I visited the start-up this week. They want a lower-limb walking exoskeleton for people paralysed from the waist down, used with two forearm crutches and a wheeled fall guard that a helper pushes along. Partner clinics are waiting for the first sets. After that they expect ten sets a year.

**Wearers**
- 1.55 to 1.85 m tall, up to 100 kg.
- Hip to knee 380 to 460 mm and knee to ankle 385 to 455 mm, each matched within 10 mm.
- Hips 340 to 440 mm wide; waists 850 to 1,100, thighs 500 to 640 and calves 300 to 430 mm round.
- Their own shoes, up to 105 mm wide.

**Use**
- Walking indoors and sitting down on a chair: hips from 20 degrees back to 95 forward, knees from straight to 90, at up to 140 degrees a second.
- Each leg must lift out straight and level with 4 kg at the sole. That is what the heaviest wearer's leg asks in walking.
- The wearer starts each step without letting go of the crutches. Each grip takes 570 N and sets from 780 to 900 mm high.
- Two hours' walking on a charge.

**Safety**
- If power goes, the legs stay where they are. The helper can stop everything from behind, without relying on software.
- In a fall the guard holds the wearer with no more than 3 kN, and not by the waist or shoulders.

**Size and upkeep**
- The guard goes through a clinic door 900 mm wide and 2,000 mm high.
- The whole set weighs 43 kg at most, 15 kg of it on the wearer.
- Leg and waist pads come off for washing.

We would build it in our small machine shop. No moulds or dies can be made for this product, and one fitter puts each set together.

**Design reasoning**

**What the hip has to lift**

The level leg with 4 kg at the sole sets the joint torque. With the longest leg the sole is about 1.04 m from the hip, so the load alone asks 4 x 9.81 x 1.04 = 41 N m. I estimate the robot's own leg at another 23 N m, so the hip needs about 64 N m for a short lift. Most of each step needs less. The knee has a shorter lever, so I use the hip's drive there too. One drive built forty times a year is easier for one fitter than two kinds built twenty times, but sitting down will force a second kind on the knees.

At 140 degrees a second, a 100 to 1 gear turns the motor at 2,333 rpm. A flat frameless motor of 0.8 N m, wound for 2,400 rpm at 20 V, fits that. With 70% efficiency it gives 0.8 x 100 x 0.7 = 56 N m at 12 A, and 90 N m at 19 A for two seconds.

A planetary gear of 100 to 1 needs at least two stages, and they would stack up beside the wearer's hip. A size 20 strain wave set does it in one stage, 33.5 mm long and 70 mm across, so I take that. Its 107 N m peak rating covers the drive. Its rating at 2,000 rpm is only 52 N m, which is not enough for running at 56 N m all day. It should do for walking, but the mean torque of a step must still be worked out.

One crossed roller bearing carries the output and the leg's side bending. A spring-applied brake of 1 N m sits inside the rotor. Through the gear it holds 100 N m, more than the drive can give, so a lifted leg stays put when power goes. A steel pin in a closed groove stops each joint 2 degrees past the controller's limit, where no finger gets in.

**Fitting many people with the same legs**

The thigh is two 7075 bars that slide on a tongue and groove and are screwed through a row of holes, from 370 to 490 mm in steps of 20. At peak torque the lower bar's weakest section, through two M5 holes, has a modulus of 1,130 mm³: 90,000 / 1,130 = 80 MPa. Below the knee a 12 mm steel rod slides in a milled bar, from 385 to 460 mm in steps of 15. The side arms slide in the pelvis crossbar and give clear hip widths of 334, 374, 414 and 454 mm.

Each link is located on its drive by two dowels. The first has a reamed hole and the second a slot that points at the first. Two round holes would fight over the error in their distance. The slot's flanks still take the torque.

**An ankle without a motor**

A third drive on each leg would put 0.74 kg of bought parts alone at the ankle. That costs the hip about 7 N m, and the mass is already tight. A pinned hinge with springs needs bearings and stops, and its pin must line up with the wearer's own ankle.

I choose one open coil of 7 mm oil-tempered wire, three turns on a 24 mm radius, which is hinge and spring together. With its free legs about 530 mm of wire bends, so it gives 206,000 x 118 / 530 = 46 N m a radian, or 0.8 N m a degree. Toes lifted by 20 degrees ask 16 N m, or 475 MPa. With the knee's peak reaction on top I estimate 1,050 MPa, against the 1,190 I allow this wire. That must be tested. The coil works because the wearer stands on the soles, so it never carries his weight. It is just as soft sideways, so it does not stop an ankle turning over. A brace inside each shoe must do that, stiff sideways but hinged to bend with the coil; its fit has to be tried.

**Catching the wearer**

Wearer and robot weigh about 1.16 kN. If they drop through 50 mm of slack onto plain slings that stretch 10 mm under that weight, the pull is 1.16 x (1 + √11) = 5 kN. That is too much. I put a bought tear-web absorber in each of two slings. They open at 1.2 kN each, so the wearer feels 2.4 kN and stops after 58 J / 1.24 kN = 47 mm of the 300 mm available. The pull goes into two leg straps that he sits in, through the back plate. Belt and shoulder straps only steady him.

The hooks hang 270 mm behind the front castors on an 860 mm wheelbase, so a pull straight down cannot tip the guard forward. A fall forward or sideways pulls aslant and can, so the guard needs a longer base and fold-out side legs, sized for that pull. The crutches are planted just outside and ahead of its front castors, so the legs must fold out behind them, and the room beside longer rails has to be tried. Each front castor takes 2.4 x 590 / 860 / 2 = 0.82 kN of the pull, and is rated for 100 kg, or 0.98 kN. The guard's own weight uses up part of the rest, and a pull to one side loads one castor more, so the castors must be chosen anew with the longer base. The hooks are 468 mm ahead of the mast, which makes 1,123 N m. One 32 x 5 tube as a boom would see 450 MPa. Two see 225 MPa, and S355 accepts that.

**Making, wiring and building it**

Without moulds, the drives and links are turned and milled, mostly from 7075. Flat plates are laser-cut. Covers, backpack, grips and shin shells are sintered from nylon powder. Most straps are cut flat from webbing, then sewn, riveted or screwed on. Where I can, one piece serves both sides: the side arm turns over, and shank bar, heel bracket and foot plate fit either leg. The thigh and shank heads are handed, because their stop grooves are.

The backpack holds a small computer, four servo drives, a power board and a 25.2 V, 6.4 Ah battery. One loom runs to each drive, outside the leg, with a clip ahead of each plug. Each crutch has a step button in the end of its grip and a cable to the pack. The stop button has two contacts: one drops the motor relays, the other cuts the brakes' supply. Neither needs software.

The fitter builds pelvis and backpack first, then each drive as a unit and each leg round its two drives. He hangs the legs on and plugs in the looms; lid and harness follow. For service the link's head comes off the drive first. Then the encoder rod's nut and the tie screws come out, and the motor lifts off the gear. Six screws open the backpack.

**Held against the visit note**

The drawings still lack the changes to ankles, knees, slings and guard that this text asks for, and these hold up release.

- Height of 1.55 to 1.85 m: to be tested. Legs and crutches can be set to fit, but the shoulder straps are fixed 488 mm above the hip axis, which may be high on the shortest wearer. The back plate then needs lower holes for their keepers.
- Leg lengths: met, within 10 mm.
- Hip width: met, with up to 40 mm of looseness. At the widest setting the foot plates stand 148 mm apart instead of 28, so a broad wearer walks wide. His gait has to be tried; spacers at the heel brackets could bring the feet in.
- Waist: met. At 374 mm, the least hip setting that takes hips of 340, the belt lets out to about 1,180 mm, and its pad takes some 50 of that. At the widest hip setting its loose ends clear the side arms on waists down to about 845 mm. With a right half 90 mm longer they would meet them under about 890.
- Thighs and calves: to be tested. On the largest thigh only about 55 of the 100 mm of hook tape grips; on the largest calf, 79 of 90. If the thigh's slips, thighs that large need a flap 45 mm longer; on the smallest it would run onto the cuff's metal carrier.
- Shoes: met, 112 mm between the straps' tails.
- Joint travel: met, with hips from 30 back to 110 forward and knees from 0 to 100.
- Speed: met on a charged battery, at 2,333 of 2,400 rpm, but not shown on a nearly empty one. It then gives 7 x 3 = 21 V, and I allow 1 V for the leads, so the motor is wound for 20 V. That volt is a guess, and the losses in leads and servo drive must be worked out. Wound for 24 V, the motor would then reach 2,000 rpm at most, or 120 degrees a second. The lower voltage asks 12 A instead of 10, and the servo drive gives 15.
- 4 kg at the sole: met as a lift. The motor cannot hold the longest leg there for long, since 64 N m is above the continuous 56.
- Steps without letting go: met.
- Crutches: met for height, with grips set from 765 to 915 mm. Strength is not shown. 570 N at 67 mm from the tube bends it to about 100 MPa, and 6061-T6 yields at some 240, but the sintered nylon grip takes that load too. Grip and snap holes must be worked out for fatigue.
- Two hours: to be tested. 161 Wh lasts two hours if walking averages 80 W.
- Legs hold without power: met for a lifted leg, 100 N m against 64. Missed halfway down to a chair: half of a 100 kg wearer, 490 N, needs only a 0.2 m lever to overcome a knee's brake, unless the crutches take their share. Nor can the motor, with 90 N m for two seconds, lift him again from there without their help. The knees must get a stronger motor, brake and gear, worked out for that load, at some cost in mass and with a second kind of drive to build.
- Stop without software: met by the circuit, to be proved on the first set. The button is on the backpack's left side, about 300 mm ahead of the mast, so the helper's reach must be tried with the longer guard.
- Fall: missed until guard and slings are changed, then to be tested with a dummy, since he hangs leaning forward and the shoulder straps must steady him. In walking the sums give 2.4 kN with both slings pulling. With 50 mm of slack the wearer cannot sit down in them, so the helper must unlatch them at the chair, and nothing catches him there. Fall-arrest reels must let him sit down latched: on the mast, with their lines led over the yoke, as the tallest wearer leaves no height for them under it. It has to be tested whether they lock soon enough for 300 mm of tear-web to stop him, and whether the guard, rolled back, leaves room for a chair before its mast. One sling alone has 1.2 kN against 1.16 kN of weight, so it would tear to its end. A helper may forget one, so both must share one 2.4 kN absorber, with everything from latches to castors worked out for that pull on one side.
- Door: met as drawn. The guard is 753 mm wide with castors trailing, 882 with their pedals turned out, and 1,953 high with the post fully up. The side legs it still needs must fold to within 900. With them folded it can tip sideways, so a second helper must steady it while the wearer walks through. That stays open: the force he must hold in a fall has to be worked out, and can the clinics spare him?
- Mass: missed. I estimate 18 kg worn and 49 kg in all. Brakes, the stiff back and the steel guard take the excess, and I would not thin them before the first tests. The changes asked for here add more: what mass can the start-up accept?
- Washable pads: met; hook and loop holds those at thigh, shin and belt.
- No moulds or dies: met; no made piece needs one.

design.py (build123d, millimetres) builds the pieces and their assembly, and ends with product, the parts list, where each made piece names the folder of its shop programs. Its other words: bodies: what moves as one, the first standing still; joins: how the copies of a body hold; joints: a tree, each at 0 in the pose drawn; couples: gears, screws, belts and cables; springs: their two ends; cables: drawn only; order: each copy with the way it comes from, and how far; show: about six seconds of the product at work; yearly: how many are made in a year; spec: the ratings, loads, sizes and flows of such a product; drives: what moves each axis; tools: tool points with their payload; balances: it walks, flies, swims or balances; unit: two parts of one bought reducer or screw. Part 1 of 5:

FILE: design.py
import math
from functools import cache

from build123d import *


# ---- Skeleton. x points to the wearer's left, y behind him; a pair of values is (left, right).
SIDES = (1, -1)
THIGH, SHANK, ANKLE_H = 390, 400, 111
TRUNK_LEAN = 10  # forward, onto the crutches
THIGH_SWING = (4, 1)  # ahead of plumb
KNEE_BEND = (4, 23)
HIP_RANGE, KNEE_RANGE, ANKLE_RANGE = (-30, 110), (0, 100), (-15, 20)  # from upright standing
HIP_Z = ANKLE_H + SHANK + THIGH * math.cos(math.radians(THIGH_SWING[0]))
KNEE_X = 175  # from the middle to the knee gear's seat

# ---- Standard parts
PITCH = {2: 0.4, 3: 0.5, 4: 0.7, 5: 0.8, 6: 1, 8: 1.25, 10: 1.5, 12: 1.75, 16: 1.5}
CLEAR = {2: 2.4, 3: 3.4, 4: 4.5, 5: 5.5, 6: 6.6, 8: 9, 10: 11}
CAP_HEAD = {2: (3.8, 1.5), 3: (5.5, 2.5), 4: (7, 3), 5: (8.5, 4), 6: (10, 5)}  # ISO 4762: head, key
BUTTON_HEAD = {3: (5.7, 1.65, 2), 4: (7.6, 2.2, 2.5), 5: (9.5, 2.75, 3), 6: (10.5, 3.3, 4)}  # ISO 7380: head, height, key
HEX_HEAD = {8: (13, 5.3), 10: (16, 6.4)}  # ISO 4017: across flats, height
SUNK_HEAD = 2.24  # ISO 10642: head over thread
RIVET_D, RIVET_HOLE, RIVET_FLANGE = 4, 4.2, (12, 1)
STRAP_WASHER = (4.3, 12, 1)  # ISO 7093 M4
FIT = 0.02  # off the shaft of a pilot
JOURNAL = 0.005  # a k5 bearing journal lies so much over size
PRESS = 0.02  # a pressed pin's hole is reamed so much under size
PRINT_PLAY = 0.3  # on the diameter, in sintered nylon
LEAD = 0.5  # lead-in chamfer
WEB_T, TAPE_T = 2, 1.5  # webbing, and hook tape as it lies in the pile
FOLD_R, STRAP_SLOT = 3, (2, 4.5)  # middle of a sewn loop; its slot is so much longer than the webbing is wide, and so wide

# ---- Joint drive. z runs outward from the circular spline's seat, x along the lug.
DRIVE_D = 98
RATIO, GEAR_RATED, GEAR_PEAK, JOINT_SPEED = 100, 56, 90, 140  # N m at 12 A and 19.2 A, with 70% efficiency; degrees a second
SPLINE_D, SPLINE_W, CUP_D = 70, 7.5, 50.8  # high-torque strain wave cup set CSG-20-100
CUP_Z, CUP_BOSS_D, CUP_BOSS_Z, CUP_BORE = -21.3, 32, -17, 16
WAVE_HUB_D, WAVE_TOP, WAVE_BORE = 20.9, 12.2, 9
SPLINE_PCD, SPLINE_N, SPLINE_HOLE = 62, 16, 3.5
CUP_PCD, CUP_N, CUP_SCREW = 24, 8, 5  # class 12.9 screws, whose friction carries 140 N m
ROLLER_BORE, ROLLER_D, ROLLER_W, ROLLER_PITCH, ROLLER_Z = 60, 76, 8, 67, -22  # slim crossed roller bearing RA6008
CLAMP_GAP = 0.3  # left between the pieces that clamp its rings, so that a ring 0.12 under its width is still gripped first
MAIN_BEARING, MAIN_Z = (10, 19, 5), 13  # 6800, sealed; bonded in, it takes the gear's thrust both ways
TAIL_BEARING, TAIL_Z, TAIL_FLOOR = (6, 13, 5), -20, -20.5  # 686, sealed; it floats in its seat
STATOR_D, STATOR_BORE, STACK, STATOR_Z, COIL_END = 76, 61, 10, 22.5, 5  # frameless motor 76 x 10
ROTOR_BORE, AIR_GAP, MAGNET_OVER, SLOTS, POLES = 51, 0.6, 2, 24, 28
BRAKE_D, BRAKE_Z, BRAKE_TOP, BRAKE_BORE, BRAKE_PCD, BRAKE_SQUARE = 48, 22, 35, 10, 30, 8  # nests in the rotor
RING_D, RING_Z, RING_TOP, RING_LIP_D = 96, -25, -12, 70
HOUSING_TOP, HOUSING_BORE, HOUSING_STEP = 4, 55, -11
SEAL_CORD, SEAL_D, SEAL_DEEP = 1.5, 74, 1.15  # O-ring 70 x 1.5 round the circular spline
TIE_PCD, TIE_N, TIE_SEAT, TIE_BORE = 87, 8, -20, 6
TIE_THREAD, RING_THREAD, CAN_THREAD = 8, 10, 10  # depths
STOP_R, STOP_D, STOP_L, STOP_Z, STOP_OVER = 42.5, 6, 40, -31, 2  # the stop lies 2 degrees past the controller's limit
STOP_HOLE, STOP_GROOVE, STOP_FLOOR = 6.1, 7, -31.5  # the pin clocks ring, housing and plate, and runs in a closed groove of the link
HUB_Z, HUB_TOP, HUB_BORE, HUB_COLLAR, HUB_RELIEF = -29, -12, 53, 65, 1
LINK_PCD, LINK_N, DOWEL_D, DOWEL_L = 44, 6, 5, 12
DOWEL_SLOT = (DOWEL_D + 1, DOWEL_D + 2 * FIT)  # the second dowel of a pair stands in a slot that points at the first
POCKET_D = ROLLER_BORE + 0.15  # the link's pocket leads it over the hub, and leaves the last of the locating to the dowels
CLAMP_TOP, CLAMP_Z, CLAMP_BORE = -15, -24, 10
PLATE_TOP, PLATE_WEB, PLATE_ROOM_D, PLATE_HUB_D, PLATE_BOSS_D, PLATE_LIP_D = 19, (12, 14), 76, 23, 26, 16
LUG_W, LUG_END, LUG_Z, LUG_R, LUG_MID = 40, 90, 11, 6, 68
LEAD_SLOT_W, LEAD_SLOT_END = 10, 48  # the motor's leads pass under the can
CAN_D, CAN_TOP, CAN_Z, CAN_PCD, CAN_SEAT = 90, 41, 17, 83, 9
CAN_ROOM_D, CAN_CEILING, CAN_BOSS_D, CAN_PLAY = 74, 38.5, 52, 0.12
CAP_D, CAP_FLOOR, CAP_TOP, CAP_WALL = 42, 37, 42.5, 1.3
SENSOR_WAY, CAP_TONGUE_W = (8, 1.2), 12  # open groove for the encoder's flat lead, and the cap's tongue over it
BRAKE_LEAD_X, BRAKE_LEAD_HOLE = -13, 4.5  # lets the brake's plug through
SHAFT_BORE, SHAFT_NUT, SHAFT_WEB, SHAFT_RIM_BORE, SHAFT_STUB_TOP = 3.5, (8, 0.75), (19.5, 21.2), 49, 27
SHAFT_MOUTH, SHAFT_MOUTH_Z, SHAFT_SHOULDER = 5, 12, ROTOR_BORE + 1  # the bore is wider above the keyway; the rotor stops on the shoulder
BUSH, BUSH_Z = (3, 6, 4), 23  # steadies the encoder rod in the shaft
KEY_W, KEY_L, KEY_Z, KEY_DEEP = 3, 8, 7, 1.8  # DIN 6885 A
SHIM_D = 12.6
ROD_D, ROD_Z, ROD_TOP = 3, -32, 34  # brings the joint's angle through the hollow shaft
ROD_THREAD, ROD_THREAD_L, ROD_HOLE, ROD_LEAD, ROD_NUT_ROOM = 2, 3.7, 2.1, 0.1, 7  # a nut draws its shoulder onto the hub
ROD_SQUARE_L, ROD_TANG = 3, (1, 1)  # a square keys it in the hub's broached hole; a slotted key on the tang at its end turns it until the square drops in
HOLDER_D, HOLDER_Z, HOLDER_TOP, MAGNET = 8, 28.5, 36.5, (6, 2.5)
ENCODER_D, ENCODER_T, BRAKE_PLUG = 37, 1, (1, -11)
JOINT_BOARD, JOINT_BOARD_X, BOARD_T, BOARD_GAP = (36, 39), 71, 1.6, 3
MOTOR_PLUG, MOTOR_PLUG_L, HALL_PLUG, ENCODER_PLUG = (3.5, 0), 20, (-13.5, -12.8), (-13.5, 12.6)  # on the joint board
SOCKET, SOCKET_X, PLUG_H, KNEE_BOOT = (8, 34, 10), 11, 22, 10  # 20-way latching header, 3 mm pitch
COVER_TOP, COVER_WALL, COVER_SEAT, COVER_POST, COVER_HOOD = 36, 1.5, 29, 8.5, 53  # over the joint board

# ---- Links. Their heads lie on the inner side of the drives.
HEAD_D, HEAD_Z, HEAD_TOP, HEAD_BOSS_D = 96, -35, -26, 66
BAR_W, BAR_T, BAR_FROM, BAR_TO = 32, 10, 51, 300
THIGH_NECK, THIGH_END = 110, 270
TONGUE_W, TONGUE_H, TONGUE_FROM, GROOVE_FROM = 12, 1.8, 66, 92
THIGH_ROW = range(80, 261, 20)  # sets hip to knee from 370 to 490
LAP_SCREWS = (230, 290)
POSTURE, POSTURE_X = (44, 28, 15), 260
POSTURE_BOOT = 14  # points to the rear, so that a key reaches both lap screws
CLIP, CLIP_REACH = (10, 1.2), (12, 17)  # P-clip for a loom: its band, and from the loom to screw and end
THIGH_CLIP, ARM_CLIP = 195, 85  # above the knee, and behind the hip
HIP_X = KNEE_X + LUG_Z - BAR_T - HEAD_TOP
SHANK_W, SHANK_T, SHANK_NECK_W = 20, 18, 30
SHANK_LAP, SHANK_SCREWS = (52, 92), (61, 82)  # below the knee
SHANK_BAR_L, SHANK_COLLAR, SHANK_COLLAR_T = 172, 25, 22  # below the lap
SHANK_THREAD = 11
SHANK_ROW, SHANK_BORE_L, SHANK_PIN = (8, 28, 48), 108, 160  # below the lap
SHANK_ROD_D, SHANK_ROD_L, SHANK_ROW_STEP, SHANK_STEPS = 12, 162, 15, range(-1, 5)  # sets knee to ankle from 385 to 460
EYE_D, EYE_L, EYE_TAPER, EYE_ROD, EYE_WIRE = 18, 44, 6, 18, 22
EYE_PIN, EYE_PIN_D, EYE_WIRE_PIN, EYE_SCREW = 10, 4, 15, 6  # the rod's pin from the top; the wire's pin and set screw from below
WIRE_D, COIL_R, COIL_PITCH, COIL_TURNS, COIL_RISE, COIL_DROP = 7, 24, 7.5, 3, 39, 70
COIL_PIN_D, COIL_SCREW_L, ARM_SCREW_L = 3, 5, 6  # a cross pin holds each leg of the coil, and a set screw takes up its play
EYE_DOWN, COIL_L = SHANK - COIL_RISE - SHANK_LAP[1], COIL_TURNS * COIL_PITCH

# ---- Foot. Its origin is on the floor under the ankle, in the middle of the sole.
FOOT_W, FOOT_TOE, FOOT_HEEL, FOOT_T, TREAD_T = 122, -160, 92, 3, 3  # 116 between the rims, for a man's shoe
FOOT_GAP = 28  # between the plates at the narrowest hip setting; the shanks hang plumb, so that every leg length keeps it
FOOT_BEND_R, TAB_R, FOOT_RIM = 3, 6, 19
FOOT_TABS = ((-120, -72, 32), (-36, 64, 50))  # from, to, height
SOLE_WINDOW, SOLE_WINDOW_Y = (64, 56), (-62, 4)  # over the tread
TOE_SLOT, INSTEP_SLOT, HEEL_SLOT = (-96, 22), (-11, 31), (50, 31)  # the edges that the straps pull on
TOE_STRAP, INSTEP_STRAP, HEEL_STRAP = (32, 42, 40), (38, 108, 58), (26, 48, 44)  # width, rise beyond the slots, radius
INSTEP_SLANT, FLAP_ARC, FOOT_TAPE_L = 34, 65, 70
HEEL_BRACKET, HEEL_BRACKET_Z, HEEL_WIRE_X = (18, 24, 60), 12, 6.5
HEEL_SCREWS, HEEL_PIN, HEEL_SET_SCREW, HEEL_BORE_L = (20, 32), 54, 65, 32  # above the floor
FOOT_X = (FOOT_GAP + FOOT_W) / 2
SHANK_X = FOOT_X + FOOT_W / 2 + HEEL_WIRE_X + COIL_L

# ---- Shin shell and thigh cuff
SHIN_X, SHIN_Y, SHIN_STEP = 73, -12, (0, 1)
SHIN_X_LEAST = 62  # set so far inward on its arm, a calf of 440 round clears the shank head with pad and straps
SHELL_R, SHELL_T, SHELL_H, SHELL_ARC, SHELL_ROW = 58, 6, 134, 52, (-28, -14, 14, 28)
SHELL_CREST, SHELL_FLAT = 59.5, 20  # the wall thickens to a flat under the boss
BACKING = (16, 76, 3)  # lies flush in the shell, so that nothing stands proud toward the shin
SHIN_PAD_T, SHIN_PAD_H, SHIN_PAD_ARC = 6, 158, 135
SHIN_STRAP_W, SHIN_STRAP_Z, SHIN_SLOT, SHIN_TAIL = 45, 35, 30, 72  # angles from straight ahead
SHIN_SLOT_SIZE = (48, 6)  # round-ended, so that no corner starts a crack
CALF_STRAP_END, CALF_FLAP_END, CALF_TAPE_L = 300, -250, 90  # they close on a calf of 290 to 440 round
SADDLE, SADDLE_LIP, SADDLE_SEAT = (20, 30, 34), 4, 13
ARM_D, ARM_OUT, ARM_BEND, ARM_TAIL = 12, 8, 40, 28
BOSS_D, BOSS_L, BOSS_ARM, BOSS_FOOT = 18, 25, 13, (14, 70, 5)
CUFF_X, CUFF_Y, CUFF_DOWN, CUFF_H, CUFF_R, CUFF_FLAT = 86, -2, 200, 110, 72, 32  # radius of the straps
CARRIER_T, CARRIER_H, CARRIER_AHEAD, CARRIER_BEHIND, CUFF_SCREW = 4, 100, 32, 45, 20
CUFF_PAD_T, CUFF_STRAP_W, CUFF_STRAP_Z = 6, 45, 25
CUFF_RIVETS, CUFF_FLAP_END, CUFF_TAPE_L = (14, 26), 36, 100  # angles; the straps close on a thigh of 490 to 650 round

# ---- Pelvis and harness, from the hip axis
SIDE_ARM, SIDE_ARM_FRONT, SIDE_ARM_Y, SIDE_ARM_BEND, SIDE_ARM_END = (16, 35), -18, 148, 45, 20
SIDE_ARM_X = HIP_X + LUG_Z - SIDE_ARM[0] / 2
SIDE_ARM_SCREWS, BELT_SCREWS, LUG_COUNTERBORE = (30, 90), (44, 60), 9.5
CROSSBAR, CROSSBAR_GROOVE, CROSSBAR_SLOT = (324, 48, 13), 3, SIDE_ARM[1] + 0.4
CROSSBAR_ROW, BACK_SCREWS = range(30, 151, 20), (40, 100)  # sets the clear hip width from 334 to 454
BACK_Y = SIDE_ARM_Y + SIDE_ARM[0] / 2 + CROSSBAR[2] - CROSSBAR_GROOVE
BACK_T, BACK_W, BACK_Z, BACK_TOP, BACK_EAR, HANDLE = 3, 272, 42, 515, (292, 76, 160), (96, 28, 470)
BACK_WINDOW, POWER_WINDOW = (52, 92), (170, 52)  # under battery, computer and power board
UPRIGHT_T, UPRIGHT_DEEP, UPRIGHT_Y = 10, (24, 10), (44, 110, 500)  # deep at foot and top; foot, start of the taper, top
UPRIGHT_BOLT, UPRIGHT_SCREWS, WEB_SCREWS, UPRIGHT_THREAD = 12, (110, 255, 340, 415, 490), (150, 172), 12
UPRIGHT_X = (BACK_W - UPRIGHT_T) / 2
BACK_PAD, BACK_PAD_Z = (200, 300, 20), 300
BELT_W, BELT_Z, BELT_X, BELT_FRONT, BELT_R = 50, 80, 162, -107, 105
BELT_PAD_T, BELT_PAD_H, BELT_PAD_Z, BELT_PAD_ARC = 10, 88, 86, 40
LOOP_WIRE, LOOP_GAP = 4, 14
BELT_TAPE_L, BELT_FLAP_SLOPE, BELT_FLAP_ARC = 100, 6, 48  # the left flap ends so far round the front corner
BELT_END_SIDE = 25  # the right flap ends so far behind the front corner; together they close the belt on waists of 845 to 1130 at the hip widths from 374 to 454
SHOULDER_T, SHOULDER_X, SHOULDER_ROOT_X, SHOULDER_W, SHOULDER_TIP_W = 8, 130, 85, 66, 36
SHOULDER_LINE = [(BACK_Y - SHOULDER_T / 2, 470), (BACK_Y - SHOULDER_T / 2, 548, 60), (-20, 620, 75), (-116, 410, 160), (-100, 315)]
KEEPER, KEEPER_Z, KEEPER_SCREW, SHOULDER_PAD_FROM = (60, 16, 2), 488, 18, 32
SIDE_WEB_W, SIDE_WEB_LAP, SIDE_WEB_TAIL = 25, 35, 22
SHOULDER_WEB_W, SHOULDER_WEB = 20, (180, 425)  # from and to, along the shoulder strap
CHEST_W, CHEST_SLANT, CHEST_TAIL, BUCKLE, SLIDER = 20, 21, 60, (42, 26, 7.5), (30, 27, 6)
SLING_W, SLING_SEWN, SLING_TOP, SLING_END, SLING_TAIL = 25, 42, 414, 290, 230  # the slings hang over the backpack until they are latched; slide and post are set to 50 of slack
LIFTING_EYE, LIFTING_EYE_X, EYE_BAR = (27, 10), 30, 12  # in the back plate, under a bar so high
ABSORBER, ABSORBER_LOOP, ABSORBER_RING = (86, 20, 30), 26, 4  # tear-web pack, its loop's length and its ring's wire
ARREST_N = 1200  # each absorber opens at this pull, and so limits what a fall puts on sling, hook and guard
LEG_W, LEG_X, LEG_EYE_Y, LEG_LUG_W = 40, 103, 24, 62  # the leg straps, and the middle of the bars that they hang on
LEG_TOP, LEG_BUCKLE_Y, LEG_TAIL, CLEAT = 386, 190, 200, (7, 12, 3)  # stowed up the backpack, on cleats so thick and high and so far off the lid
TONGUE_HEAD, TONGUE_BLADE, TONGUE_BAR, SLING_SLIDE = (38, 26, 3), (24, 28), 7, 75

# ---- Backpack. Its origin is on the rear of the back plate, y up
PACK, PACK_Y, PACK_R, PACK_WALL, LID_H, LID_R = (250, 370, 52), 233, 30, 2, 28, 20
PACK_POSTS = [(x, y) for x in (-117, 117) for y in (100, 233, 366)]
POST_D, INSERT_D, INSERT_L, LID_SEAT = 13, 5, 8, 5
LID_HOLE = 4.8  # ISO 273 coarse for M4, as lid and base shrink unlike over their length
GLAND_D, GLAND_Z, GLAND_THREAD, GLAND_X = 16, 12, 8, (-70, -42, 42, 70)  # in open slots, so that a finished loom drops in
GX_D, GX_FRONT, GX_BACK, GX_RING, GX_PLUG_L, GX_X, GX_Z = 16, 11.5, 12, 4.5, 40, 14, (13, 39)  # GX16 sockets for the crutches and the posture sensors
STOP_AT, SWITCH_AT, JACK_AT = (335, 32), (280, 32), (195, 32)  # on the left wall
STOP_THREAD, SWITCH_THREAD, JACK_D = 16, 19, 8
SERVO, SERVO_Y, SERVO_X, SERVO_HOLES = (46, 72, 28), 142, (-84, -34, 34, 84), ((-18, -31), (18, 31))
POWER_BOARD, POWER_Y, POWER_GAP = (200, 84), 231, 5
POWER_HOLES = [(x, y) for x in (-95, 0, 95) for y in (-37, 37)]
FUSE_PEGS, FUSE_PEG_D = [(x, 31) for x in (-18, 18)], 2.4  # under the two blade fuse holders
BATTERY_PLUG, RESISTOR_PLUG, COMPUTER_PLUG = (0, 24), (-70, 33), (0, -10)  # on the power board
SWITCH_PLUG, STOP_PLUG, CHARGE_PLUG = (-92, 25), (-92, 10), (-92, -14)
SERVO_PLUGS = [(x, -34) for x in (-76, -50, 50, 76)]
CRUTCH_PLUGS, POSTURE_PLUGS = [(x, -36) for x in (-11, 11)], [(x, -36) for x in (-26, 26)]
RESISTOR, RESISTOR_AT, RESISTOR_HOLES = (16, 50, 16), (-92, 322), ((-11.2, -20), (11.2, 20))
BATTERY, BATTERY_AT, BATTERY_HOLES = (72, 130, 42), (58, 345), [(x, y) for x in (-42, 42) for y in (-50, 50)]
COMPUTER, COMPUTER_AT, COMPUTER_HOLES = (72, 100, 30), (-36, 345), [(x, y) for x in (-28, 28) for y in (-55, 55)]
EAR_T, BATTERY_EAR = 3, 4  # mounting ears of the bought units
LOOM_D, CRUTCH_CABLE_D = 8, 7

# ---- Crutch. z runs up its tube from the tip, the grip points to -y.
CRUTCH_AT, CRUTCH_LEAN, CRUTCH_TURN = ((437, -418), (-595, -263)), ((19, -10), (19.5, 10)), (0, 8)
TIP_D, TIP_NECK, TIP_H, TIP_FLOOR = 38, 26, 52, 12
TIP_BORE = 18.4  # stretches over the tube
LOWER_D, UPPER_D, CRUTCH_WALL, LOWER_TOP, UPPER_Z = 19, 22, 1.2, 560, 388
CRUTCH_KNEE, CRUTCH_BEND, CRUTCH_BEND_R, FOREARM = 935, 15, 100, 235
SNAP_Z, SNAP_D, SNAP_ROW = 520, 6, range(495, 646, 25)  # sets the grip from 765 to 915
COLLAR_D, COLLAR_L, COLLAR_LIP = 29, 26, 6
GRIP_Z, GRIP_D, GRIP_L, GRIP_SLEEVE, GRIP_WAY = 890, 31, 126, (34, 50), 9
PUSH_D, PUSH_L = 16, 24
PUSH_ROOM, WAY_DOWN = 33, 2.5  # a tie behind the button takes the cable's pull; the cable runs below the middle, to leave room for the tie's head
CABLE_TIE_BUNDLE = CRUTCH_CABLE_D  # diameter of the bundle that it is drawn round
CABLE_TIE_W = 2.5  # strap width
CABLE_TIE_T = 1  # strap thickness
CABLE_TIE_HEAD_L = 5  # head length, along the strap
CABLE_TIE_HEAD_W = 4.7  # width over all, across the head or its screw eye
CABLE_TIE_HEAD_H = 3.6  # head height, outward from the bundle
CABLE_TIE_HOLE = 0  # screw hole in the eye, 0 without one
CABLE_TIE_EYE_T = 0  # thickness of the eye, 0 without one
CROSS_BUSH = (6, 0.8)  # tube and wall: it bears the load, and its bolt is drawn tight on it
ARM_CUFF_R, ARM_CUFF_T, ARM_CUFF_H, ARM_CUFF_Y, ARM_CUFF_SOCKET, ARM_CUFF_SLIT = 53, 3, 42, -66, 31, 20
ARM_STRAP_W, ARM_STRAP_ARC, ARM_TAPE_FROM = 25, 135, 60  # angles from straight ahead
CABLE_BAND_W, CABLE_BAND_Z = 14, 700

# ---- Fall guard. Its origin is on the floor between the front castors.
GANTRY_AT, GANTRY_TURN = (-26, -267), -11
TRACK, WHEELBASE, TUBE_D = 694, 860, 32
RAIL_WALL, ARCH_WALL, BOOM_WALL, YOKE_WALL = 5, 4, 5, 3  # 235 MPa at most, two thirds of yield, with both absorbers tearing
CASTOR_D, CASTOR_W, CASTOR_H, CASTOR_TRAIL, CASTOR_STEM, CASTOR_TURN = 90, 26, 128, 33, (12, 25), (-50, 42, 110, 110)
CASTOR_LEG_T, CASTOR_INSIDE, CASTOR_AXLE_D = 2.5, CASTOR_W + 6, 8
PEDAL_RIVETS, PEDAL_RIVET_D, PEDAL_RIBS = [(x, -23) for x in (54, 74)], 4, (70, 75, 80)
CASTOR_SOCKET, RAIL_Z = (36, 57), 163
MAST_Y, ARCH_GAP, ARCH_Z, ARCH_R = 738, 96, 303, 100
MAST_T, MAST_FOOT, MAST_BOLTS, BOOM_FLANGE_T = 8, (144, 144), (58, 58), 10
FOOT_WINDOW, FLANGE_WINDOW = 56, 46  # inside column and post
COLUMN, COLUMN_TOP, POST, POST_Z, POST_TOP = (70, 2, 6), 1230, (60, 2, 4), 760, 1372  # side, wall, corner
GUIDE_L, GUIDE_RIM, MAST_PIN_Z, POST_ROW = 40, 6, 965, range(0, -151, -50)
POST_BUSH, POST_BUSH_L = (14, 1.5), COLUMN[0] + 1  # tube and wall: the post rests on it, and its bolt is drawn tight on it, clear of the column
FLANGE, FLANGE_BOLTS, BAND_W, BAND_Z = (104, 104), (40, 40), 38, (1077, 1200)
BOOM_X, BOOM_KNEE, BOOM_R, COPE = 18, 1690, 110, 6
YOKE_Y, YOKE_Z, YOKE_X, YOKE_R, YOKE_ARM = 490, 1782, 212, 80, 240
SLEEVE_D, SLEEVE_FROM, YOKE_PLUG_L, YOKE_EYE = 41, 90, 40, 20
LATCH_Z, LATCH_TOP, LATCH_MOUTH = (-115, -182), (36, 24), (48, 32)
LATCH_TAIL_W, LATCH_TAIL_L, LATCH_TAIL_DOWN, LATCH_TAIL_SLANT = 32, 100, 8, 30

DOWN = (Align.CENTER, Align.CENTER, Align.MAX)
UP = (Align.CENTER, Align.CENTER, Align.MIN)


def polar(r, angle):
    return r * math.cos(math.radians(angle)), r * math.sin(math.radians(angle))


def bolt_circle(pcd, count, start=0):
    return [polar(pcd / 2, start + 360 * k / count) for k in range(count)]


def corners(x, y):
    return [(a * x, b * y) for a in SIDES for b in SIDES]


def shifted(points, by):
    return [(x + by[0], y + by[1]) for x, y in points]


SPLINE_HOLES, CUP_HOLES = bolt_circle(SPLINE_PCD, SPLINE_N), bolt_circle(CUP_PCD, CUP_N)
TIE_HOLES, RING_HOLES = bolt_circle(TIE_PCD, TIE_N, 22.5), bolt_circle(TIE_PCD, 4, 45)
CAN_HOLES, BRAKE_HOLES = bolt_circle(CAN_PCD, 4, 45), bolt_circle(BRAKE_PCD, 4, 45)
LINK_HOLES, LINK_DOWELS = bolt_circle(LINK_PCD, LINK_N), bolt_circle(LINK_PCD, 2, 90)
LUG_HOLES = [(LUG_MID + x, y) for x, y in corners(10, 9)]
LUG_DOWELS = [(LUG_MID + s * 11, 0) for s in SIDES]
JOINT_BOARD_HOLES = [(LUG_MID, s * 15.5) for s in SIDES]
POSTURE_SCREWS = [(s * 17, s * 10) for s in SIDES]
POSTURE_HOLES = shifted(POSTURE_SCREWS, (POSTURE_X, 0))


# ---- Features that many pieces share
def facing(at, out):
    """A place whose z points along out."""
    return Plane(at, z_dir=out).location


def above(points, z):
    return [Pos(x, y, z) for x, y in points]


def below(points, z):
    return [Location((x, y, z), (180, 0, 0)) for x, y in points]


def bore(d, depth):
    Cylinder(d / 2, depth, align=DOWN, mode=Mode.SUBTRACT)


def seat(d, depth):
    """A bore with a lead-in."""
    bore(d, depth)
    Cone(d / 2 - LEAD, d / 2 + LEAD, 2 * LEAD, align=DOWN, mode=Mode.SUBTRACT)


def tap_depth(d, thread):
    """How deep the tap drill goes for a blind thread."""
    return thread + 3 * PITCH[d]


def blind_thread(d, thread):
    bore(d, thread)
    bore(d - PITCH[d], tap_depth(d, thread))


def sunk_hole(d, depth):
    bore(CLEAR[d], depth)
    Cone(d / 2, SUNK_HEAD * d / 2, (SUNK_HEAD - 1) * d / 2, align=DOWN, mode=Mode.SUBTRACT)


def dowel_slot(dowels):
    """The slot round the second of two dowels. Its flanks bear the torque, and its length takes up the error in their distance."""
    first, second = dowels
    with BuildSketch() as slot:
        with Locations(second):
            SlotOverall(*DOWEL_SLOT, rotation=math.degrees(math.atan2(second[1] - first[1], second[0] - first[0])))
    return slot.sketch


def chamfered(profile):
    """The corners of a profile; a third number breaks that corner."""
    points = []
    for before, here, after in zip(profile[-1:] + profile[:-1], profile, profile[1:] + profile[:1]):
        if len(here) == 2:
            points.append(here)
            continue
        for other in (before, after):
            share = here[2] / math.dist(here[:2], other[:2])
            points.append(tuple(a + (b - a) * share for a, b in zip(here[:2], other[:2])))
    return points


def half_section(profile):
    """The sketch of a turned piece, from (radius, z) corners."""
    with BuildSketch(Plane.XZ) as section:
        with BuildLine():
            Polyline(*chamfered(profile), close=True)
        make_face()
    return section.sketch


def rounded_line(points):
    """A centre line (start, heading, moves) through corners (x, y, radius). A move is a length, or (angle to the left, radius)."""
    legs = [(math.dist(a[:2], b[:2]), math.degrees(math.atan2(b[1] - a[1], b[0] - a[0]))) for a, b in zip(points, points[1:])]
    moves, used = [], 0
    for (length, way), (_, next_way), corner in zip(legs, legs[1:], points[1:]):
        turn = (next_way - way + 180) % 360 - 180
        tangent = corner[2] * math.tan(math.radians(abs(turn) / 2))
        moves += [length - used - tangent, (turn, corner[2])]
        used = tangent
    return points[0], legs[0][1], moves + [legs[-1][0] - used]


def run_of(moves):
    return sum(math.radians(abs(m[0])) * m[1] if isinstance(m, tuple) else m for m in moves)


def station(line, run, left=0):
    """The point so far along a centre line and to the left of it, and the heading there."""
    point, way = Vector(*line[0]), line[1]
    for move in line[2]:
        step = min(run, run_of([move]))
        if isinstance(move, tuple):
            radius = math.copysign(move[1], move[0])
            turn = math.degrees(step / radius)
            point, way = point + Vector(*polar(radius, way + 90)) - Vector(*polar(radius, way + turn + 90)), way + turn
        else:
            point += Vector(*polar(step, way))
        run -= step
    return point + Vector(*polar(left, way + 90)), way


def on_line(line, run, left=0, z=0):
    """A place beside a centre line: x along it, z to its left."""
    point, way = station(line, run, left)
    return Plane(point + Vector(0, 0, z), x_dir=polar(1, way), z_dir=polar(1, way + 90)).location


def edges_of(line, left=0):
    edges = []
    for k, move in enumerate(line[2]):
        a, middle, b = (station(line, run_of(line[2][:k]) + share * run_of([move]), left)[0] for share in (0, 0.5, 1))
        edges.append(Edge.make_three_point_arc(a, middle, b) if isinstance(move, tuple) else Edge.make_line(a, b))
    return edges


def make_band(line, thickness, width, holes=()):
    """A strip that follows a centre line in the XY plane; holes are (run, z, diameter)."""
    with BuildPart() as band:
        with BuildSketch():
            with BuildLine():
                for left in (thickness / 2, -thickness / 2):
                    add(edges_of(line, left))
                for run in (0, run_of(line[2])):
                    Line(station(line, run, thickness / 2)[0], station(line, run, -thickness / 2)[0])
            make_face()
        extrude(amount=width / 2, both=True)
        for run, z, d in holes:
            with Locations(on_line(line, run, z=z)):
                Cylinder(d / 2, thickness + 1, mode=Mode.SUBTRACT)
    return band.part


def beside(line, start, end, left):
    """The stretch of a centre line between two runs, moved to its left."""
    moves = []
    for k, move in enumerate(line[2]):
        before, long = run_of(line[2][:k]), run_of([move])
        share = (min(end, before + long) - max(start, before)) / long
        if share > 0:
            moves.append((move[0] * share, move[1] - math.copysign(1, move[0]) * left) if isinstance(move, tuple) else move * share)
    point, way = station(line, start, left)
    return (point.X, point.Y), way, moves


def make_tape(band, long, left=-(WEB_T + TAPE_T) / 2, thickness=TAPE_T):
    """Hook tape on the end of a flap. The strap that it closes on has a face of loop pile."""
    line, _, width = band[:3]
    return make_band(beside(line, run_of(line[2]) - long, run_of(line[2]), left), thickness, width)


def make_bent_tube(line, d, wall=0):
    """Round tube or rod along a centre line in the XY plane."""
    with BuildPart() as tube:
        with BuildSketch(Plane((*line[0], 0), z_dir=polar(1, line[1]))):
            Circle(d / 2)
            if wall:
                Circle(d / 2 - wall, mode=Mode.SUBTRACT)
        sweep(path=Wire(edges_of(line)))
    return tube.part


# ---- Standard parts
@cache
def make_cap_screw(d, length):
    head, key = CAP_HEAD[d]
    with BuildPart() as screw:
        Cylinder(head / 2, d, align=UP)
        Cylinder(d / 2, length, align=DOWN)
        with BuildSketch(Plane.XY.offset(d)):
            RegularPolygon(key / 2, 6, major_radius=False)
        extrude(amount=-0.55 * d, mode=Mode.SUBTRACT)
    return screw.part


@cache
def make_button_screw(d, length):
    head, high, key = BUTTON_HEAD[d]
    with BuildPart() as screw:
        revolve(half_section([(0, -length), (d / 2, -length), (d / 2, 0), (head / 2, 0), (head / 2, 0.15 * high), (0.39 * head, 0.65 * high), (0.21 * head, high), (0, high)]), Axis.Z)
        with BuildSketch(Plane.XY.offset(high)):
            RegularPolygon(key / 2, 6, major_radius=False)
        extrude(amount=-0.6 * high, mode=Mode.SUBTRACT)
    return screw.part


@cache
def make_sunk_screw(d, length):
    with BuildPart() as screw:
        Cylinder(d / 2, length, align=DOWN)
        Cone(d / 2, SUNK_HEAD * d / 2, (SUNK_HEAD - 1) * d / 2, align=DOWN)
        with BuildSketch():
            RegularPolygon(BUTTON_HEAD[d][2] / 2, 6, major_radius=False)
        extrude(amount=-0.4 * d, mode=Mode.SUBTRACT)
    return screw.part


@cache
def make_set_screw(d, length):
    with BuildPart() as screw:
        revolve(half_section([(0, -length), (d / 2, -length, 0.12 * d), (d / 2, 0), (0, 0)]), Axis.Z)
        with BuildSketch():
            RegularPolygon(d / 4, 6, major_radius=False)
        extrude(amount=-0.4 * d, mode=Mode.SUBTRACT)
    return screw.part


@cache
def make_hex_bolt(d, length):
    with BuildPart() as bolt:
        with BuildSketch():
            RegularPolygon(HEX_HEAD[d][0] / 2, 6, major_radius=False)
        extrude(amount=HEX_HEAD[d][1])
        Cylinder(d / 2, length, align=DOWN)
    return bolt.part


@cache
def make_nut(d, flats, high):
    with BuildPart() as nut:
        with BuildSketch():
            RegularPolygon(flats / 2, 6, major_radius=False)
            Circle(d / 2, mode=Mode.SUBTRACT)
        extrude(amount=high)
    return nut.part


def make_lock_nut(d, flats, high, whole):
    with BuildPart() as nut:
        add(make_nut(d, flats, high))
        add(make_sleeve(d, flats - 0.4, whole))
    return nut.part


def make_spring_pin(d, length):
    """Drawn as fitted."""
    with BuildPart() as pin:
        add(make_sleeve(0.6 * d, d, length))
        Box(0.12 * d, d, length, align=(Align.CENTER, Align.MIN, Align.MIN), mode=Mode.SUBTRACT)
    return pin.part


@cache
def make_pin(d, length):
    with BuildPart() as pin:
        Cylinder(d / 2, length, align=UP)
        chamfer(pin.edges().filter_by(GeomType.CIRCLE), 0.06 * d)
    return pin.part


@cache
def make_sleeve(inside, outside, length):
    with BuildPart() as sleeve:
        Cylinder(outside / 2, length, align=UP)
        if inside:
            Hole(inside / 2)
    return sleeve.part


def make_ball_bearing_ring(size, outer):
    inside, outside, wide = size
    split = inside + 0.32 * (outside - inside)
    return make_sleeve(split + 0.4, outside, wide) if outer else make_sleeve(inside, split, wide)


@cache
def make_rivet(grip):
    """Its broad, flat head lies on the webbing; its end is drawn as set."""
    r, head, high, (flange, thick) = RIVET_D / 2, 3.5, 2.4, RIVET_FLANGE
    with BuildPart() as rivet:
        with BuildSketch(Plane.XZ):
            with BuildLine():
                Polyline((0, -grip - high), (0, thick), (flange / 2 - thick, thick), (flange / 2, 0), (r, 0), (r, -grip), (head, -grip))
                RadiusArc((head, -grip), (0, -grip - high), 3.8)
            make_face()
        revolve(axis=Axis.Z)
    return rivet.part


CLIP_LOOM, CLIP_TOP = LOOM_D / 2 + CLIP[1], 2 * CLIP[1]  # heights of the loom's middle and of the screw's seat


def make_loom_clip():
    """The loom runs along y; the screw stands at the origin."""
    (wide, thick), (screw, end) = CLIP, CLIP_REACH
    with BuildPart() as clip:
        with BuildSketch(Plane.XZ):
            with Locations((-screw, CLIP_LOOM)):
                Circle(LOOM_D / 2 + thick)
            with Locations((-screw, 0)):
                Rectangle(end, CLIP_TOP, align=(Align.MIN, Align.MIN))
            with Locations((-screw, CLIP_LOOM)):
                Circle(LOOM_D / 2, mode=Mode.SUBTRACT)
        extrude(amount=wide / 2, both=True)
        fillet(clip.edges().filter_by(Axis.Z).group_by(Axis.X)[-1], 0.4 * wide)
        Hole(CLEAR[4] / 2)
    return clip.part


@cache
def make_insert():
    with BuildPart() as insert:
        Cylinder(INSERT_D / 2, INSERT_L, align=DOWN)
        Hole(2)
    return insert.part


# ---- Joint drive: bought parts
def make_circular_spline():
    with BuildPart() as ring:
        Cylinder(SPLINE_D / 2, SPLINE_W, align=UP)
        chamfer(ring.edges().filter_by(GeomType.CIRCLE), 0.7)
        Hole(0.501 * CUP_D)  # the fine teeth are drawn as smooth faces
        with Locations(*SPLINE_HOLES):
            Hole(SPLINE_HOLE / 2)
    return ring.part


def make_flexspline():
    r, t, boss = 0.4965 * CUP_D, 0.6, CUP_BOSS_D / 2
    outside = [(CUP_BORE / 2, CUP_Z), (boss, CUP_Z), (boss, CUP_Z + t / 2), (r - 4 * t, CUP_Z + t / 2), (r - t / 2, CUP_Z + 4 * t), (r - t / 2, -t), (r, 0), (r, SPLINE_W)]
    inside = [(r - 1.5 * t, SPLINE_W), (r - 1.5 * t, CUP_Z + 4.5 * t), (r - 4.5 * t, CUP_Z + 1.5 * t), (boss, CUP_Z + 1.5 * t), (boss, CUP_BOSS_Z), (CUP_BORE / 2, CUP_BOSS_Z)]
    with BuildPart() as cup:
        revolve(half_section(outside + inside), Axis.Z)
        with Locations(*CUP_HOLES):
            Hole(CLEAR[CUP_SCREW] / 2)
    return cup.part


def make_wave_generator():
    ball, race = 0.07 * CUP_D, 0.41 * CUP_D
    with BuildPart() as plug:
        Cylinder(0.475 * CUP_D, SPLINE_W - 0.3, align=UP)
        with BuildSketch(Plane.XY.offset(SPLINE_W)):  # the gap between the races, where the balls show
            Circle(race + 0.4 * ball)
            Circle(race - 0.4 * ball, mode=Mode.SUBTRACT)
        extrude(amount=-SPLINE_W / 2, mode=Mode.SUBTRACT)
        with Locations(*above(bolt_circle(2 * race, 23), SPLINE_W / 2)):
            Sphere(ball / 2)
        Cylinder(WAVE_HUB_D / 2, WAVE_TOP, align=UP)
        Hole(WAVE_BORE / 2)
        Box(KEY_W, WAVE_BORE / 2 + 1.4, WAVE_TOP, align=(Align.CENTER, Align.MIN, Align.MIN), mode=Mode.SUBTRACT)
    return plug.part


def make_roller_ring(outer):
    # The row of crossed rollers is drawn as a ridge on the inner ring, in the V of the outer one
    p, h, mid = ROLLER_PITCH / 2, 2.1, ROLLER_W / 2
    if outer:
        profile = [(p + 0.25, 0), (ROLLER_D / 2, 0, LEAD), (ROLLER_D / 2, ROLLER_W, LEAD), (p + 0.25, ROLLER_W), (p + 0.25, mid + h), (p + 0.25 + h, mid), (p + 0.25, mid - h)]
    else:
        profile = [(ROLLER_BORE / 2, 0, LEAD), (p - 0.25, 0), (p - 0.25, mid - h), (p, mid - h), (p + h, mid), (p, mid + h), (p - 0.25, mid + h), (p - 0.25, ROLLER_W), (ROLLER_BORE / 2, ROLLER_W, LEAD)]
    with BuildPart() as ring:
        revolve(half_section(profile), Axis.Z)
    return ring.part


def make_stator():
    with BuildPart() as stack:
        Cylinder(STATOR_D / 2, STACK, align=UP)
        Hole(STATOR_BORE / 2)
        with PolarLocations(STATOR_BORE / 2, SLOTS):
            Box(2.4, 1.2, STACK, align=UP, mode=Mode.SUBTRACT)
    return stack.part


def make_windings():
    outer, inner = STATOR_D / 2 - 2, STATOR_BORE / 2 + 1.3
    with BuildPart() as windings:
        for root, end in ((0, -COIL_END), (STACK, STACK + COIL_END)):
            revolve(half_section([(inner, root), (outer, root), (outer, end, 1.5), (inner, end, 1.5)]), Axis.Z)
        with Locations((0, 0, -COIL_END), (0, 0, STACK + COIL_END)):
            with PolarLocations((outer + inner) / 2, SLOTS):
                Box(outer - inner + 2, 1, 1.5 * COIL_END, mode=Mode.SUBTRACT)  # between the coils
    return windings.part


def make_hall_board():
    with BuildPart() as board:
        with BuildSketch(Plane.XY.offset(-COIL_END)):
            Circle(STATOR_D / 2 - 3)
            Circle(STATOR_BORE / 2 + 0.4, mode=Mode.SUBTRACT)
            Rectangle(STATOR_D, STATOR_D, align=(Align.MAX, Align.CENTER), mode=Mode.SUBTRACT)
        extrude(amount=-1.2)
        with Locations((0, 0, -COIL_END - 0.8)):
            with PolarLocations(STATOR_BORE / 2 + 0.65, 3, start_angle=-12, angular_range=36):
                Box(1, 2.8, COIL_END + 0.6, align=UP)
    return board.part


def make_rotor():
    outer, long = STATOR_BORE / 2 - AIR_GAP, STACK + 2 * MAGNET_OVER
    with BuildPart() as rotor:
        Cylinder(outer, long, align=UP)
        Hole(ROTOR_BORE / 2)
        with PolarLocations(outer, POLES):
            Box(5.4, 0.5, long, align=UP, mode=Mode.SUBTRACT)  # between the magnets
    return rotor.part


def make_brake_body():
    r, plate, gap = BRAKE_D / 2, BRAKE_Z + 1.5, BRAKE_Z + 4.5
    with BuildPart() as body:
        revolve(half_section([(7, BRAKE_Z), (r, BRAKE_Z, LEAD), (r, BRAKE_TOP, LEAD), (BRAKE_BORE / 2, BRAKE_TOP), (BRAKE_BORE / 2, gap + 1), (7, gap + 1), (7, gap), (r - 3, gap), (r - 3, plate), (7, plate)]), Axis.Z)
        with Locations(*above(BRAKE_HOLES, BRAKE_TOP)):
            bore(2, 7)
    return body.part


def make_brake_disc():
    with BuildPart() as disc:
        with BuildSketch(Plane.XY.offset(BRAKE_Z + 1.55)):
            Circle(BRAKE_D / 2 - 3.5)
            Rectangle(BRAKE_SQUARE + 0.06, BRAKE_SQUARE + 0.06, mode=Mode.SUBTRACT)
        extrude(amount=2.9)
    return disc.part


def make_gear_seal():
    with BuildPart() as seal:
        with BuildSketch(Plane.XZ):
            with Locations(((SPLINE_D + SEAL_CORD) / 2, 0)):
                Circle(SEAL_CORD / 2)
        revolve(axis=Axis.Z)
    return seal.part


def make_key():
    with BuildPart() as key:
        with BuildSketch(Plane.XZ.offset(KEY_DEEP - WAVE_BORE / 2)):
            with Locations((0, KEY_Z)):
                SlotOverall(KEY_L, KEY_W, rotation=90)
        extrude(amount=-KEY_W)
    return key.part


def make_loom_socket():
    with BuildPart() as socket:
        Box(*SOCKET, align=UP)
        with Locations((0, 0, SOCKET[2])):
            Box(SOCKET[0] - 2, SOCKET[1] - 2, SOCKET[2] - 2, align=DOWN, mode=Mode.SUBTRACT)
        with BuildSketch(Plane.XZ):  # barb for the plug's latch
            Polygon((SOCKET[0] / 2, 6), (SOCKET[0] / 2 + 0.6, 6), (SOCKET[0] / 2, 9), align=None)
        extrude(amount=2, both=True)
    return socket.part


def make_loom_plug(boot):
    side, top = SOCKET[0] / 2, SOCKET[2]
    with BuildPart() as plug:
        with Locations((0, 0, top)):
            Box(SOCKET[0] - 2.1, SOCKET[1] - 2.1, top - 2.2, align=DOWN)
        with BuildSketch(Plane.XY.offset(top)):
            Rectangle(*SOCKET[:2])
        extrude(amount=PLUG_H - top)
        if boot:  # gathers the wires into the loom
            with BuildSketch(Plane.XY.offset(PLUG_H)):
                Rectangle(*SOCKET[:2])
            with BuildSketch(Plane.XY.offset(PLUG_H + boot)):
                Rectangle(LOOM_D + 2, LOOM_D + 3)
            loft()
        with BuildSketch(Plane.XZ):  # latch
            Polygon((side, PLUG_H), (side, PLUG_H - 2), (side + 0.8, PLUG_H - 2), (side + 0.8, 5.95), (side + 0.1, 5.95), (side + 0.8, 4), (side + 1.8, 4), (side + 1.8, PLUG_H), align=None)
        extrude(amount=2, both=True)
    return plug.part


def make_hip_loom_plug():
    return make_loom_plug(0)


def make_knee_loom_plug():
    return make_loom_plug(KNEE_BOOT)


# ---- Joint drive: made pieces. A profile runs from the bore at the inner end, over the outside, and back through the bore.
ROLLER_TOP, RING_FACE, POCKET_Z, ROD_SEAT = ROLLER_Z + ROLLER_W, RING_TOP - CLAMP_GAP, HUB_Z - CLAMP_GAP, CLAMP_Z - LEAD
RING_PROFILE = [(RING_LIP_D / 2, RING_Z, LEAD), (RING_D / 2, RING_Z, 1), (RING_D / 2, RING_FACE, LEAD), (ROLLER_D / 2, RING_FACE, LEAD), (ROLLER_D / 2, ROLLER_Z), (RING_LIP_D / 2, ROLLER_Z)]
HOUSING_PROFILE = [
    (RING_LIP_D / 2, ROLLER_TOP), ((ROLLER_D - FIT) / 2, ROLLER_TOP, LEAD), ((ROLLER_D - FIT) / 2, RING_TOP), (DRIVE_D / 2, RING_TOP, 1), (DRIVE_D / 2, HOUSING_TOP, LEAD),
    (SEAL_D / 2, HOUSING_TOP), (SEAL_D / 2, HOUSING_TOP - SEAL_DEEP), (SPLINE_D / 2, HOUSING_TOP - SEAL_DEEP, 0.3), (SPLINE_D / 2, 0),
    (HOUSING_BORE / 2, 0, LEAD), (HOUSING_BORE / 2, HOUSING_STEP), (RING_LIP_D / 2, HOUSING_STEP),
]
HUB_PROFILE = [
    (ROD_HOLE / 2, HUB_Z), ((ROLLER_BORE - FIT / 2) / 2, HUB_Z, LEAD), ((ROLLER_BORE - FIT / 2) / 2, ROLLER_TOP), (HUB_COLLAR / 2, ROLLER_TOP), (HUB_COLLAR / 2, HUB_TOP, LEAD),
    (HUB_BORE / 2, HUB_TOP, LEAD), (HUB_BORE / 2, CUP_Z), (CUP_BORE / 2, CUP_Z, LEAD), (CUP_BORE / 2, ROD_SEAT), (ROD_HOLE / 2, ROD_SEAT, ROD_LEAD),
]
CLAMP_PROFILE = [
    (CLAMP_BORE / 2, CLAMP_Z), ((CUP_BORE - FIT) / 2, CLAMP_Z, LEAD), ((CUP_BORE - FIT) / 2, CUP_BOSS_Z), (CUP_BOSS_D / 2, CUP_BOSS_Z, 0.3), (CUP_BOSS_D / 2, CLAMP_TOP, 0.3),
    (TAIL_BEARING[1] / 2, CLAMP_TOP, 0.3), (TAIL_BEARING[1] / 2, TAIL_FLOOR), (CLAMP_BORE / 2, TAIL_FLOOR),
]

CAN_PROFILE = [
    (STATOR_D / 2 + FIT, CAN_Z, LEAD), (CAN_D / 2, CAN_Z, LEAD), (CAN_D / 2, CAN_TOP, 1.5),
    (CAP_D / 2, CAN_TOP, LEAD), (CAP_D / 2, CAP_FLOOR), (BRAKE_BORE / 2, CAP_FLOOR), (BRAKE_BORE / 2, BRAKE_TOP),
    (CAN_ROOM_D / 2, BRAKE_TOP), (CAN_ROOM_D / 2, STATOR_Z + STACK), (STATOR_D / 2 + FIT, STATOR_Z + STACK),
]
ROTOR_Z, ROTOR_TOP = STATOR_Z - MAGNET_OVER, STATOR_Z + STACK + MAGNET_OVER
THREAD_Z, THREAD_TOP, THREAD_RUNOUT = -5, 1.8, 1.2
SHAFT_PROFILE = [
    (SHAFT_BORE / 2, TAIL_Z), ((TAIL_BEARING[0] + JOURNAL) / 2, TAIL_Z, 0.3), ((TAIL_BEARING[0] + JOURNAL) / 2, CLAMP_TOP), (3.5, CLAMP_TOP), (3.5, THREAD_Z - LEAD), (SHAFT_NUT[0] / 2, THREAD_Z), (SHAFT_NUT[0] / 2, THREAD_TOP),
    ((WAVE_BORE - FIT / 2) / 2, THREAD_TOP, 0.2), ((WAVE_BORE - FIT / 2) / 2, WAVE_TOP + 0.2), (MAIN_BEARING[0] / 2, WAVE_TOP + 0.2, 0.2), (MAIN_BEARING[0] / 2, MAIN_Z + MAIN_BEARING[2]),
    (SHIM_D / 2, MAIN_Z + MAIN_BEARING[2]), (SHIM_D / 2, SHAFT_WEB[0]), (SHAFT_SHOULDER / 2, SHAFT_WEB[0]), (SHAFT_SHOULDER / 2, ROTOR_Z),
    (ROTOR_BORE / 2 - FIT, ROTOR_Z), (ROTOR_BORE / 2 - FIT, ROTOR_TOP, 0.3), (SHAFT_RIM_BORE / 2, ROTOR_TOP), (SHAFT_RIM_BORE / 2, SHAFT_STUB_TOP),
    (BUSH[1] / 2, SHAFT_STUB_TOP), (BUSH[1] / 2, BUSH_Z), (SHAFT_MOUTH / 2, BUSH_Z), (SHAFT_MOUTH / 2, SHAFT_MOUTH_Z), (SHAFT_BORE / 2, SHAFT_MOUTH_Z),
]


def make_bearing_ring():
    with BuildPart() as ring:
        revolve(half_section(RING_PROFILE), Axis.Z)
        with Locations(*below(TIE_HOLES + RING_HOLES, RING_Z)):
            bore(CLEAR[3], RING_TOP - RING_Z)
            bore(TIE_BORE, TIE_SEAT - RING_Z)
        with Locations((STOP_R, 0)):
            Hole((STOP_D - PRESS) / 2)
    return ring.part


def make_gear_housing():
    with BuildPart() as housing:
        revolve(half_section(HOUSING_PROFILE), Axis.Z)
        with Locations(*SPLINE_HOLES):
            Hole(1.5)
        with Locations(*TIE_HOLES):
            Hole(CLEAR[3] / 2)
        with Locations((STOP_R, 0)):
            Hole(STOP_HOLE / 2)
        with Locations(*below(RING_HOLES, RING_TOP)):
            blind_thread(3, RING_THREAD)
    return housing.part


def make_output_hub():
    with BuildPart() as hub:
        revolve(half_section(HUB_PROFILE), Axis.Z)
        with BuildSketch(Plane.XY.offset(CUP_Z)):  # room for the cup's diaphragm to flex
            Circle(HUB_BORE / 2 - LEAD)
            Circle(CUP_BOSS_D / 2, mode=Mode.SUBTRACT)
        extrude(amount=-HUB_RELIEF, mode=Mode.SUBTRACT)
        for points, d in ((CUP_HOLES, CUP_SCREW), (LINK_HOLES, 4), (LINK_DOWELS, DOWEL_D - PRESS)):
            with Locations(*points):
                Hole(d / 2)
        with Locations((0, 0, HUB_Z)):  # for the encoder rod's square
            Box(ROD_HOLE, ROD_HOLE, ROD_SEAT - HUB_Z, align=UP, mode=Mode.SUBTRACT)
    return hub.part


def make_cup_clamp():
    """Centres the flexspline on the hub, spreads its screws' load and carries the shaft's tail bearing."""
    with BuildPart() as clamp:
        revolve(half_section(CLAMP_PROFILE), Axis.Z)
        with Locations(*CUP_HOLES):
            Hole(CLEAR[CUP_SCREW] / 2)
    return clamp.part


def plate_outline():
    with BuildSketch() as outline:
        Circle(DRIVE_D / 2)
        Rectangle(LUG_END, LUG_W, align=(Align.MIN, Align.CENTER))
        fillet(outline.vertices().filter_by_position(Axis.X, 1, LUG_END).filter_by(lambda v: abs(v.Y) > 1), LUG_R)
    return outline.sketch


def make_motor_plate():
    with BuildPart() as plate:
        extrude(plate_outline().moved(Pos(0, 0, LUG_Z)), PLATE_TOP - LUG_Z)
        with Locations((0, 0, HOUSING_TOP)):
            Cylinder(DRIVE_D / 2, LUG_Z - HOUSING_TOP, align=UP)
        with Locations(*below([(0, 0)], HOUSING_TOP)):  # gear side: pilot on the circular spline, room for the input hub, bearing seat
            seat(SPLINE_D, PLATE_WEB[0] - HOUSING_TOP)
            bore(PLATE_HUB_D, MAIN_Z - HOUSING_TOP)
        with Locations(*below([(0, 0)], MAIN_Z)):
            seat(MAIN_BEARING[1] + FIT, MAIN_BEARING[2])
        Hole(PLATE_LIP_D / 2)
        with BuildSketch(Plane.XY.offset(PLATE_TOP)):  # motor side: the can's seat
            Circle((CAN_D + CAN_PLAY) / 2)
            Circle(PLATE_BOSS_D / 2, mode=Mode.SUBTRACT)
        extrude(amount=CAN_Z - PLATE_TOP, mode=Mode.SUBTRACT)
        rim = (CAN_D + CAN_PLAY) / 2
        revolve(half_section([(rim - LEAD, PLATE_TOP - 2 * LEAD), (rim + LEAD, PLATE_TOP), (rim - LEAD, PLATE_TOP)]), Axis.Z, mode=Mode.SUBTRACT)
        with BuildSketch(Plane.XY.offset(PLATE_TOP)):  # room for the windings, and the leads' way out
            Circle(PLATE_ROOM_D / 2)
            SlotCenterPoint((PLATE_ROOM_D / 2, 0), (LEAD_SLOT_END, 0), LEAD_SLOT_W)
            Circle(PLATE_BOSS_D / 2, mode=Mode.SUBTRACT)
        extrude(amount=PLATE_WEB[1] - PLATE_TOP, mode=Mode.SUBTRACT)
        with Locations(*below([(STOP_R, 0)], HOUSING_TOP)):  # the stop pin is pressed in until it meets this floor
            bore(STOP_HOLE, STOP_Z + STOP_L - HOUSING_TOP)
        with Locations(*below(TIE_HOLES, HOUSING_TOP)):
            blind_thread(3, TIE_THREAD)
        with Locations(*below(CAN_HOLES, HOUSING_TOP)):
            bore(CLEAR[3], PLATE_TOP - HOUSING_TOP)
            bore(TIE_BORE, CAN_SEAT - HOUSING_TOP)
        for points, d in ((LUG_HOLES, 5), (LUG_DOWELS, DOWEL_D - PRESS), (JOINT_BOARD_HOLES, 3)):
            with Locations(*points):
                Hole(d / 2)
    return plate.part
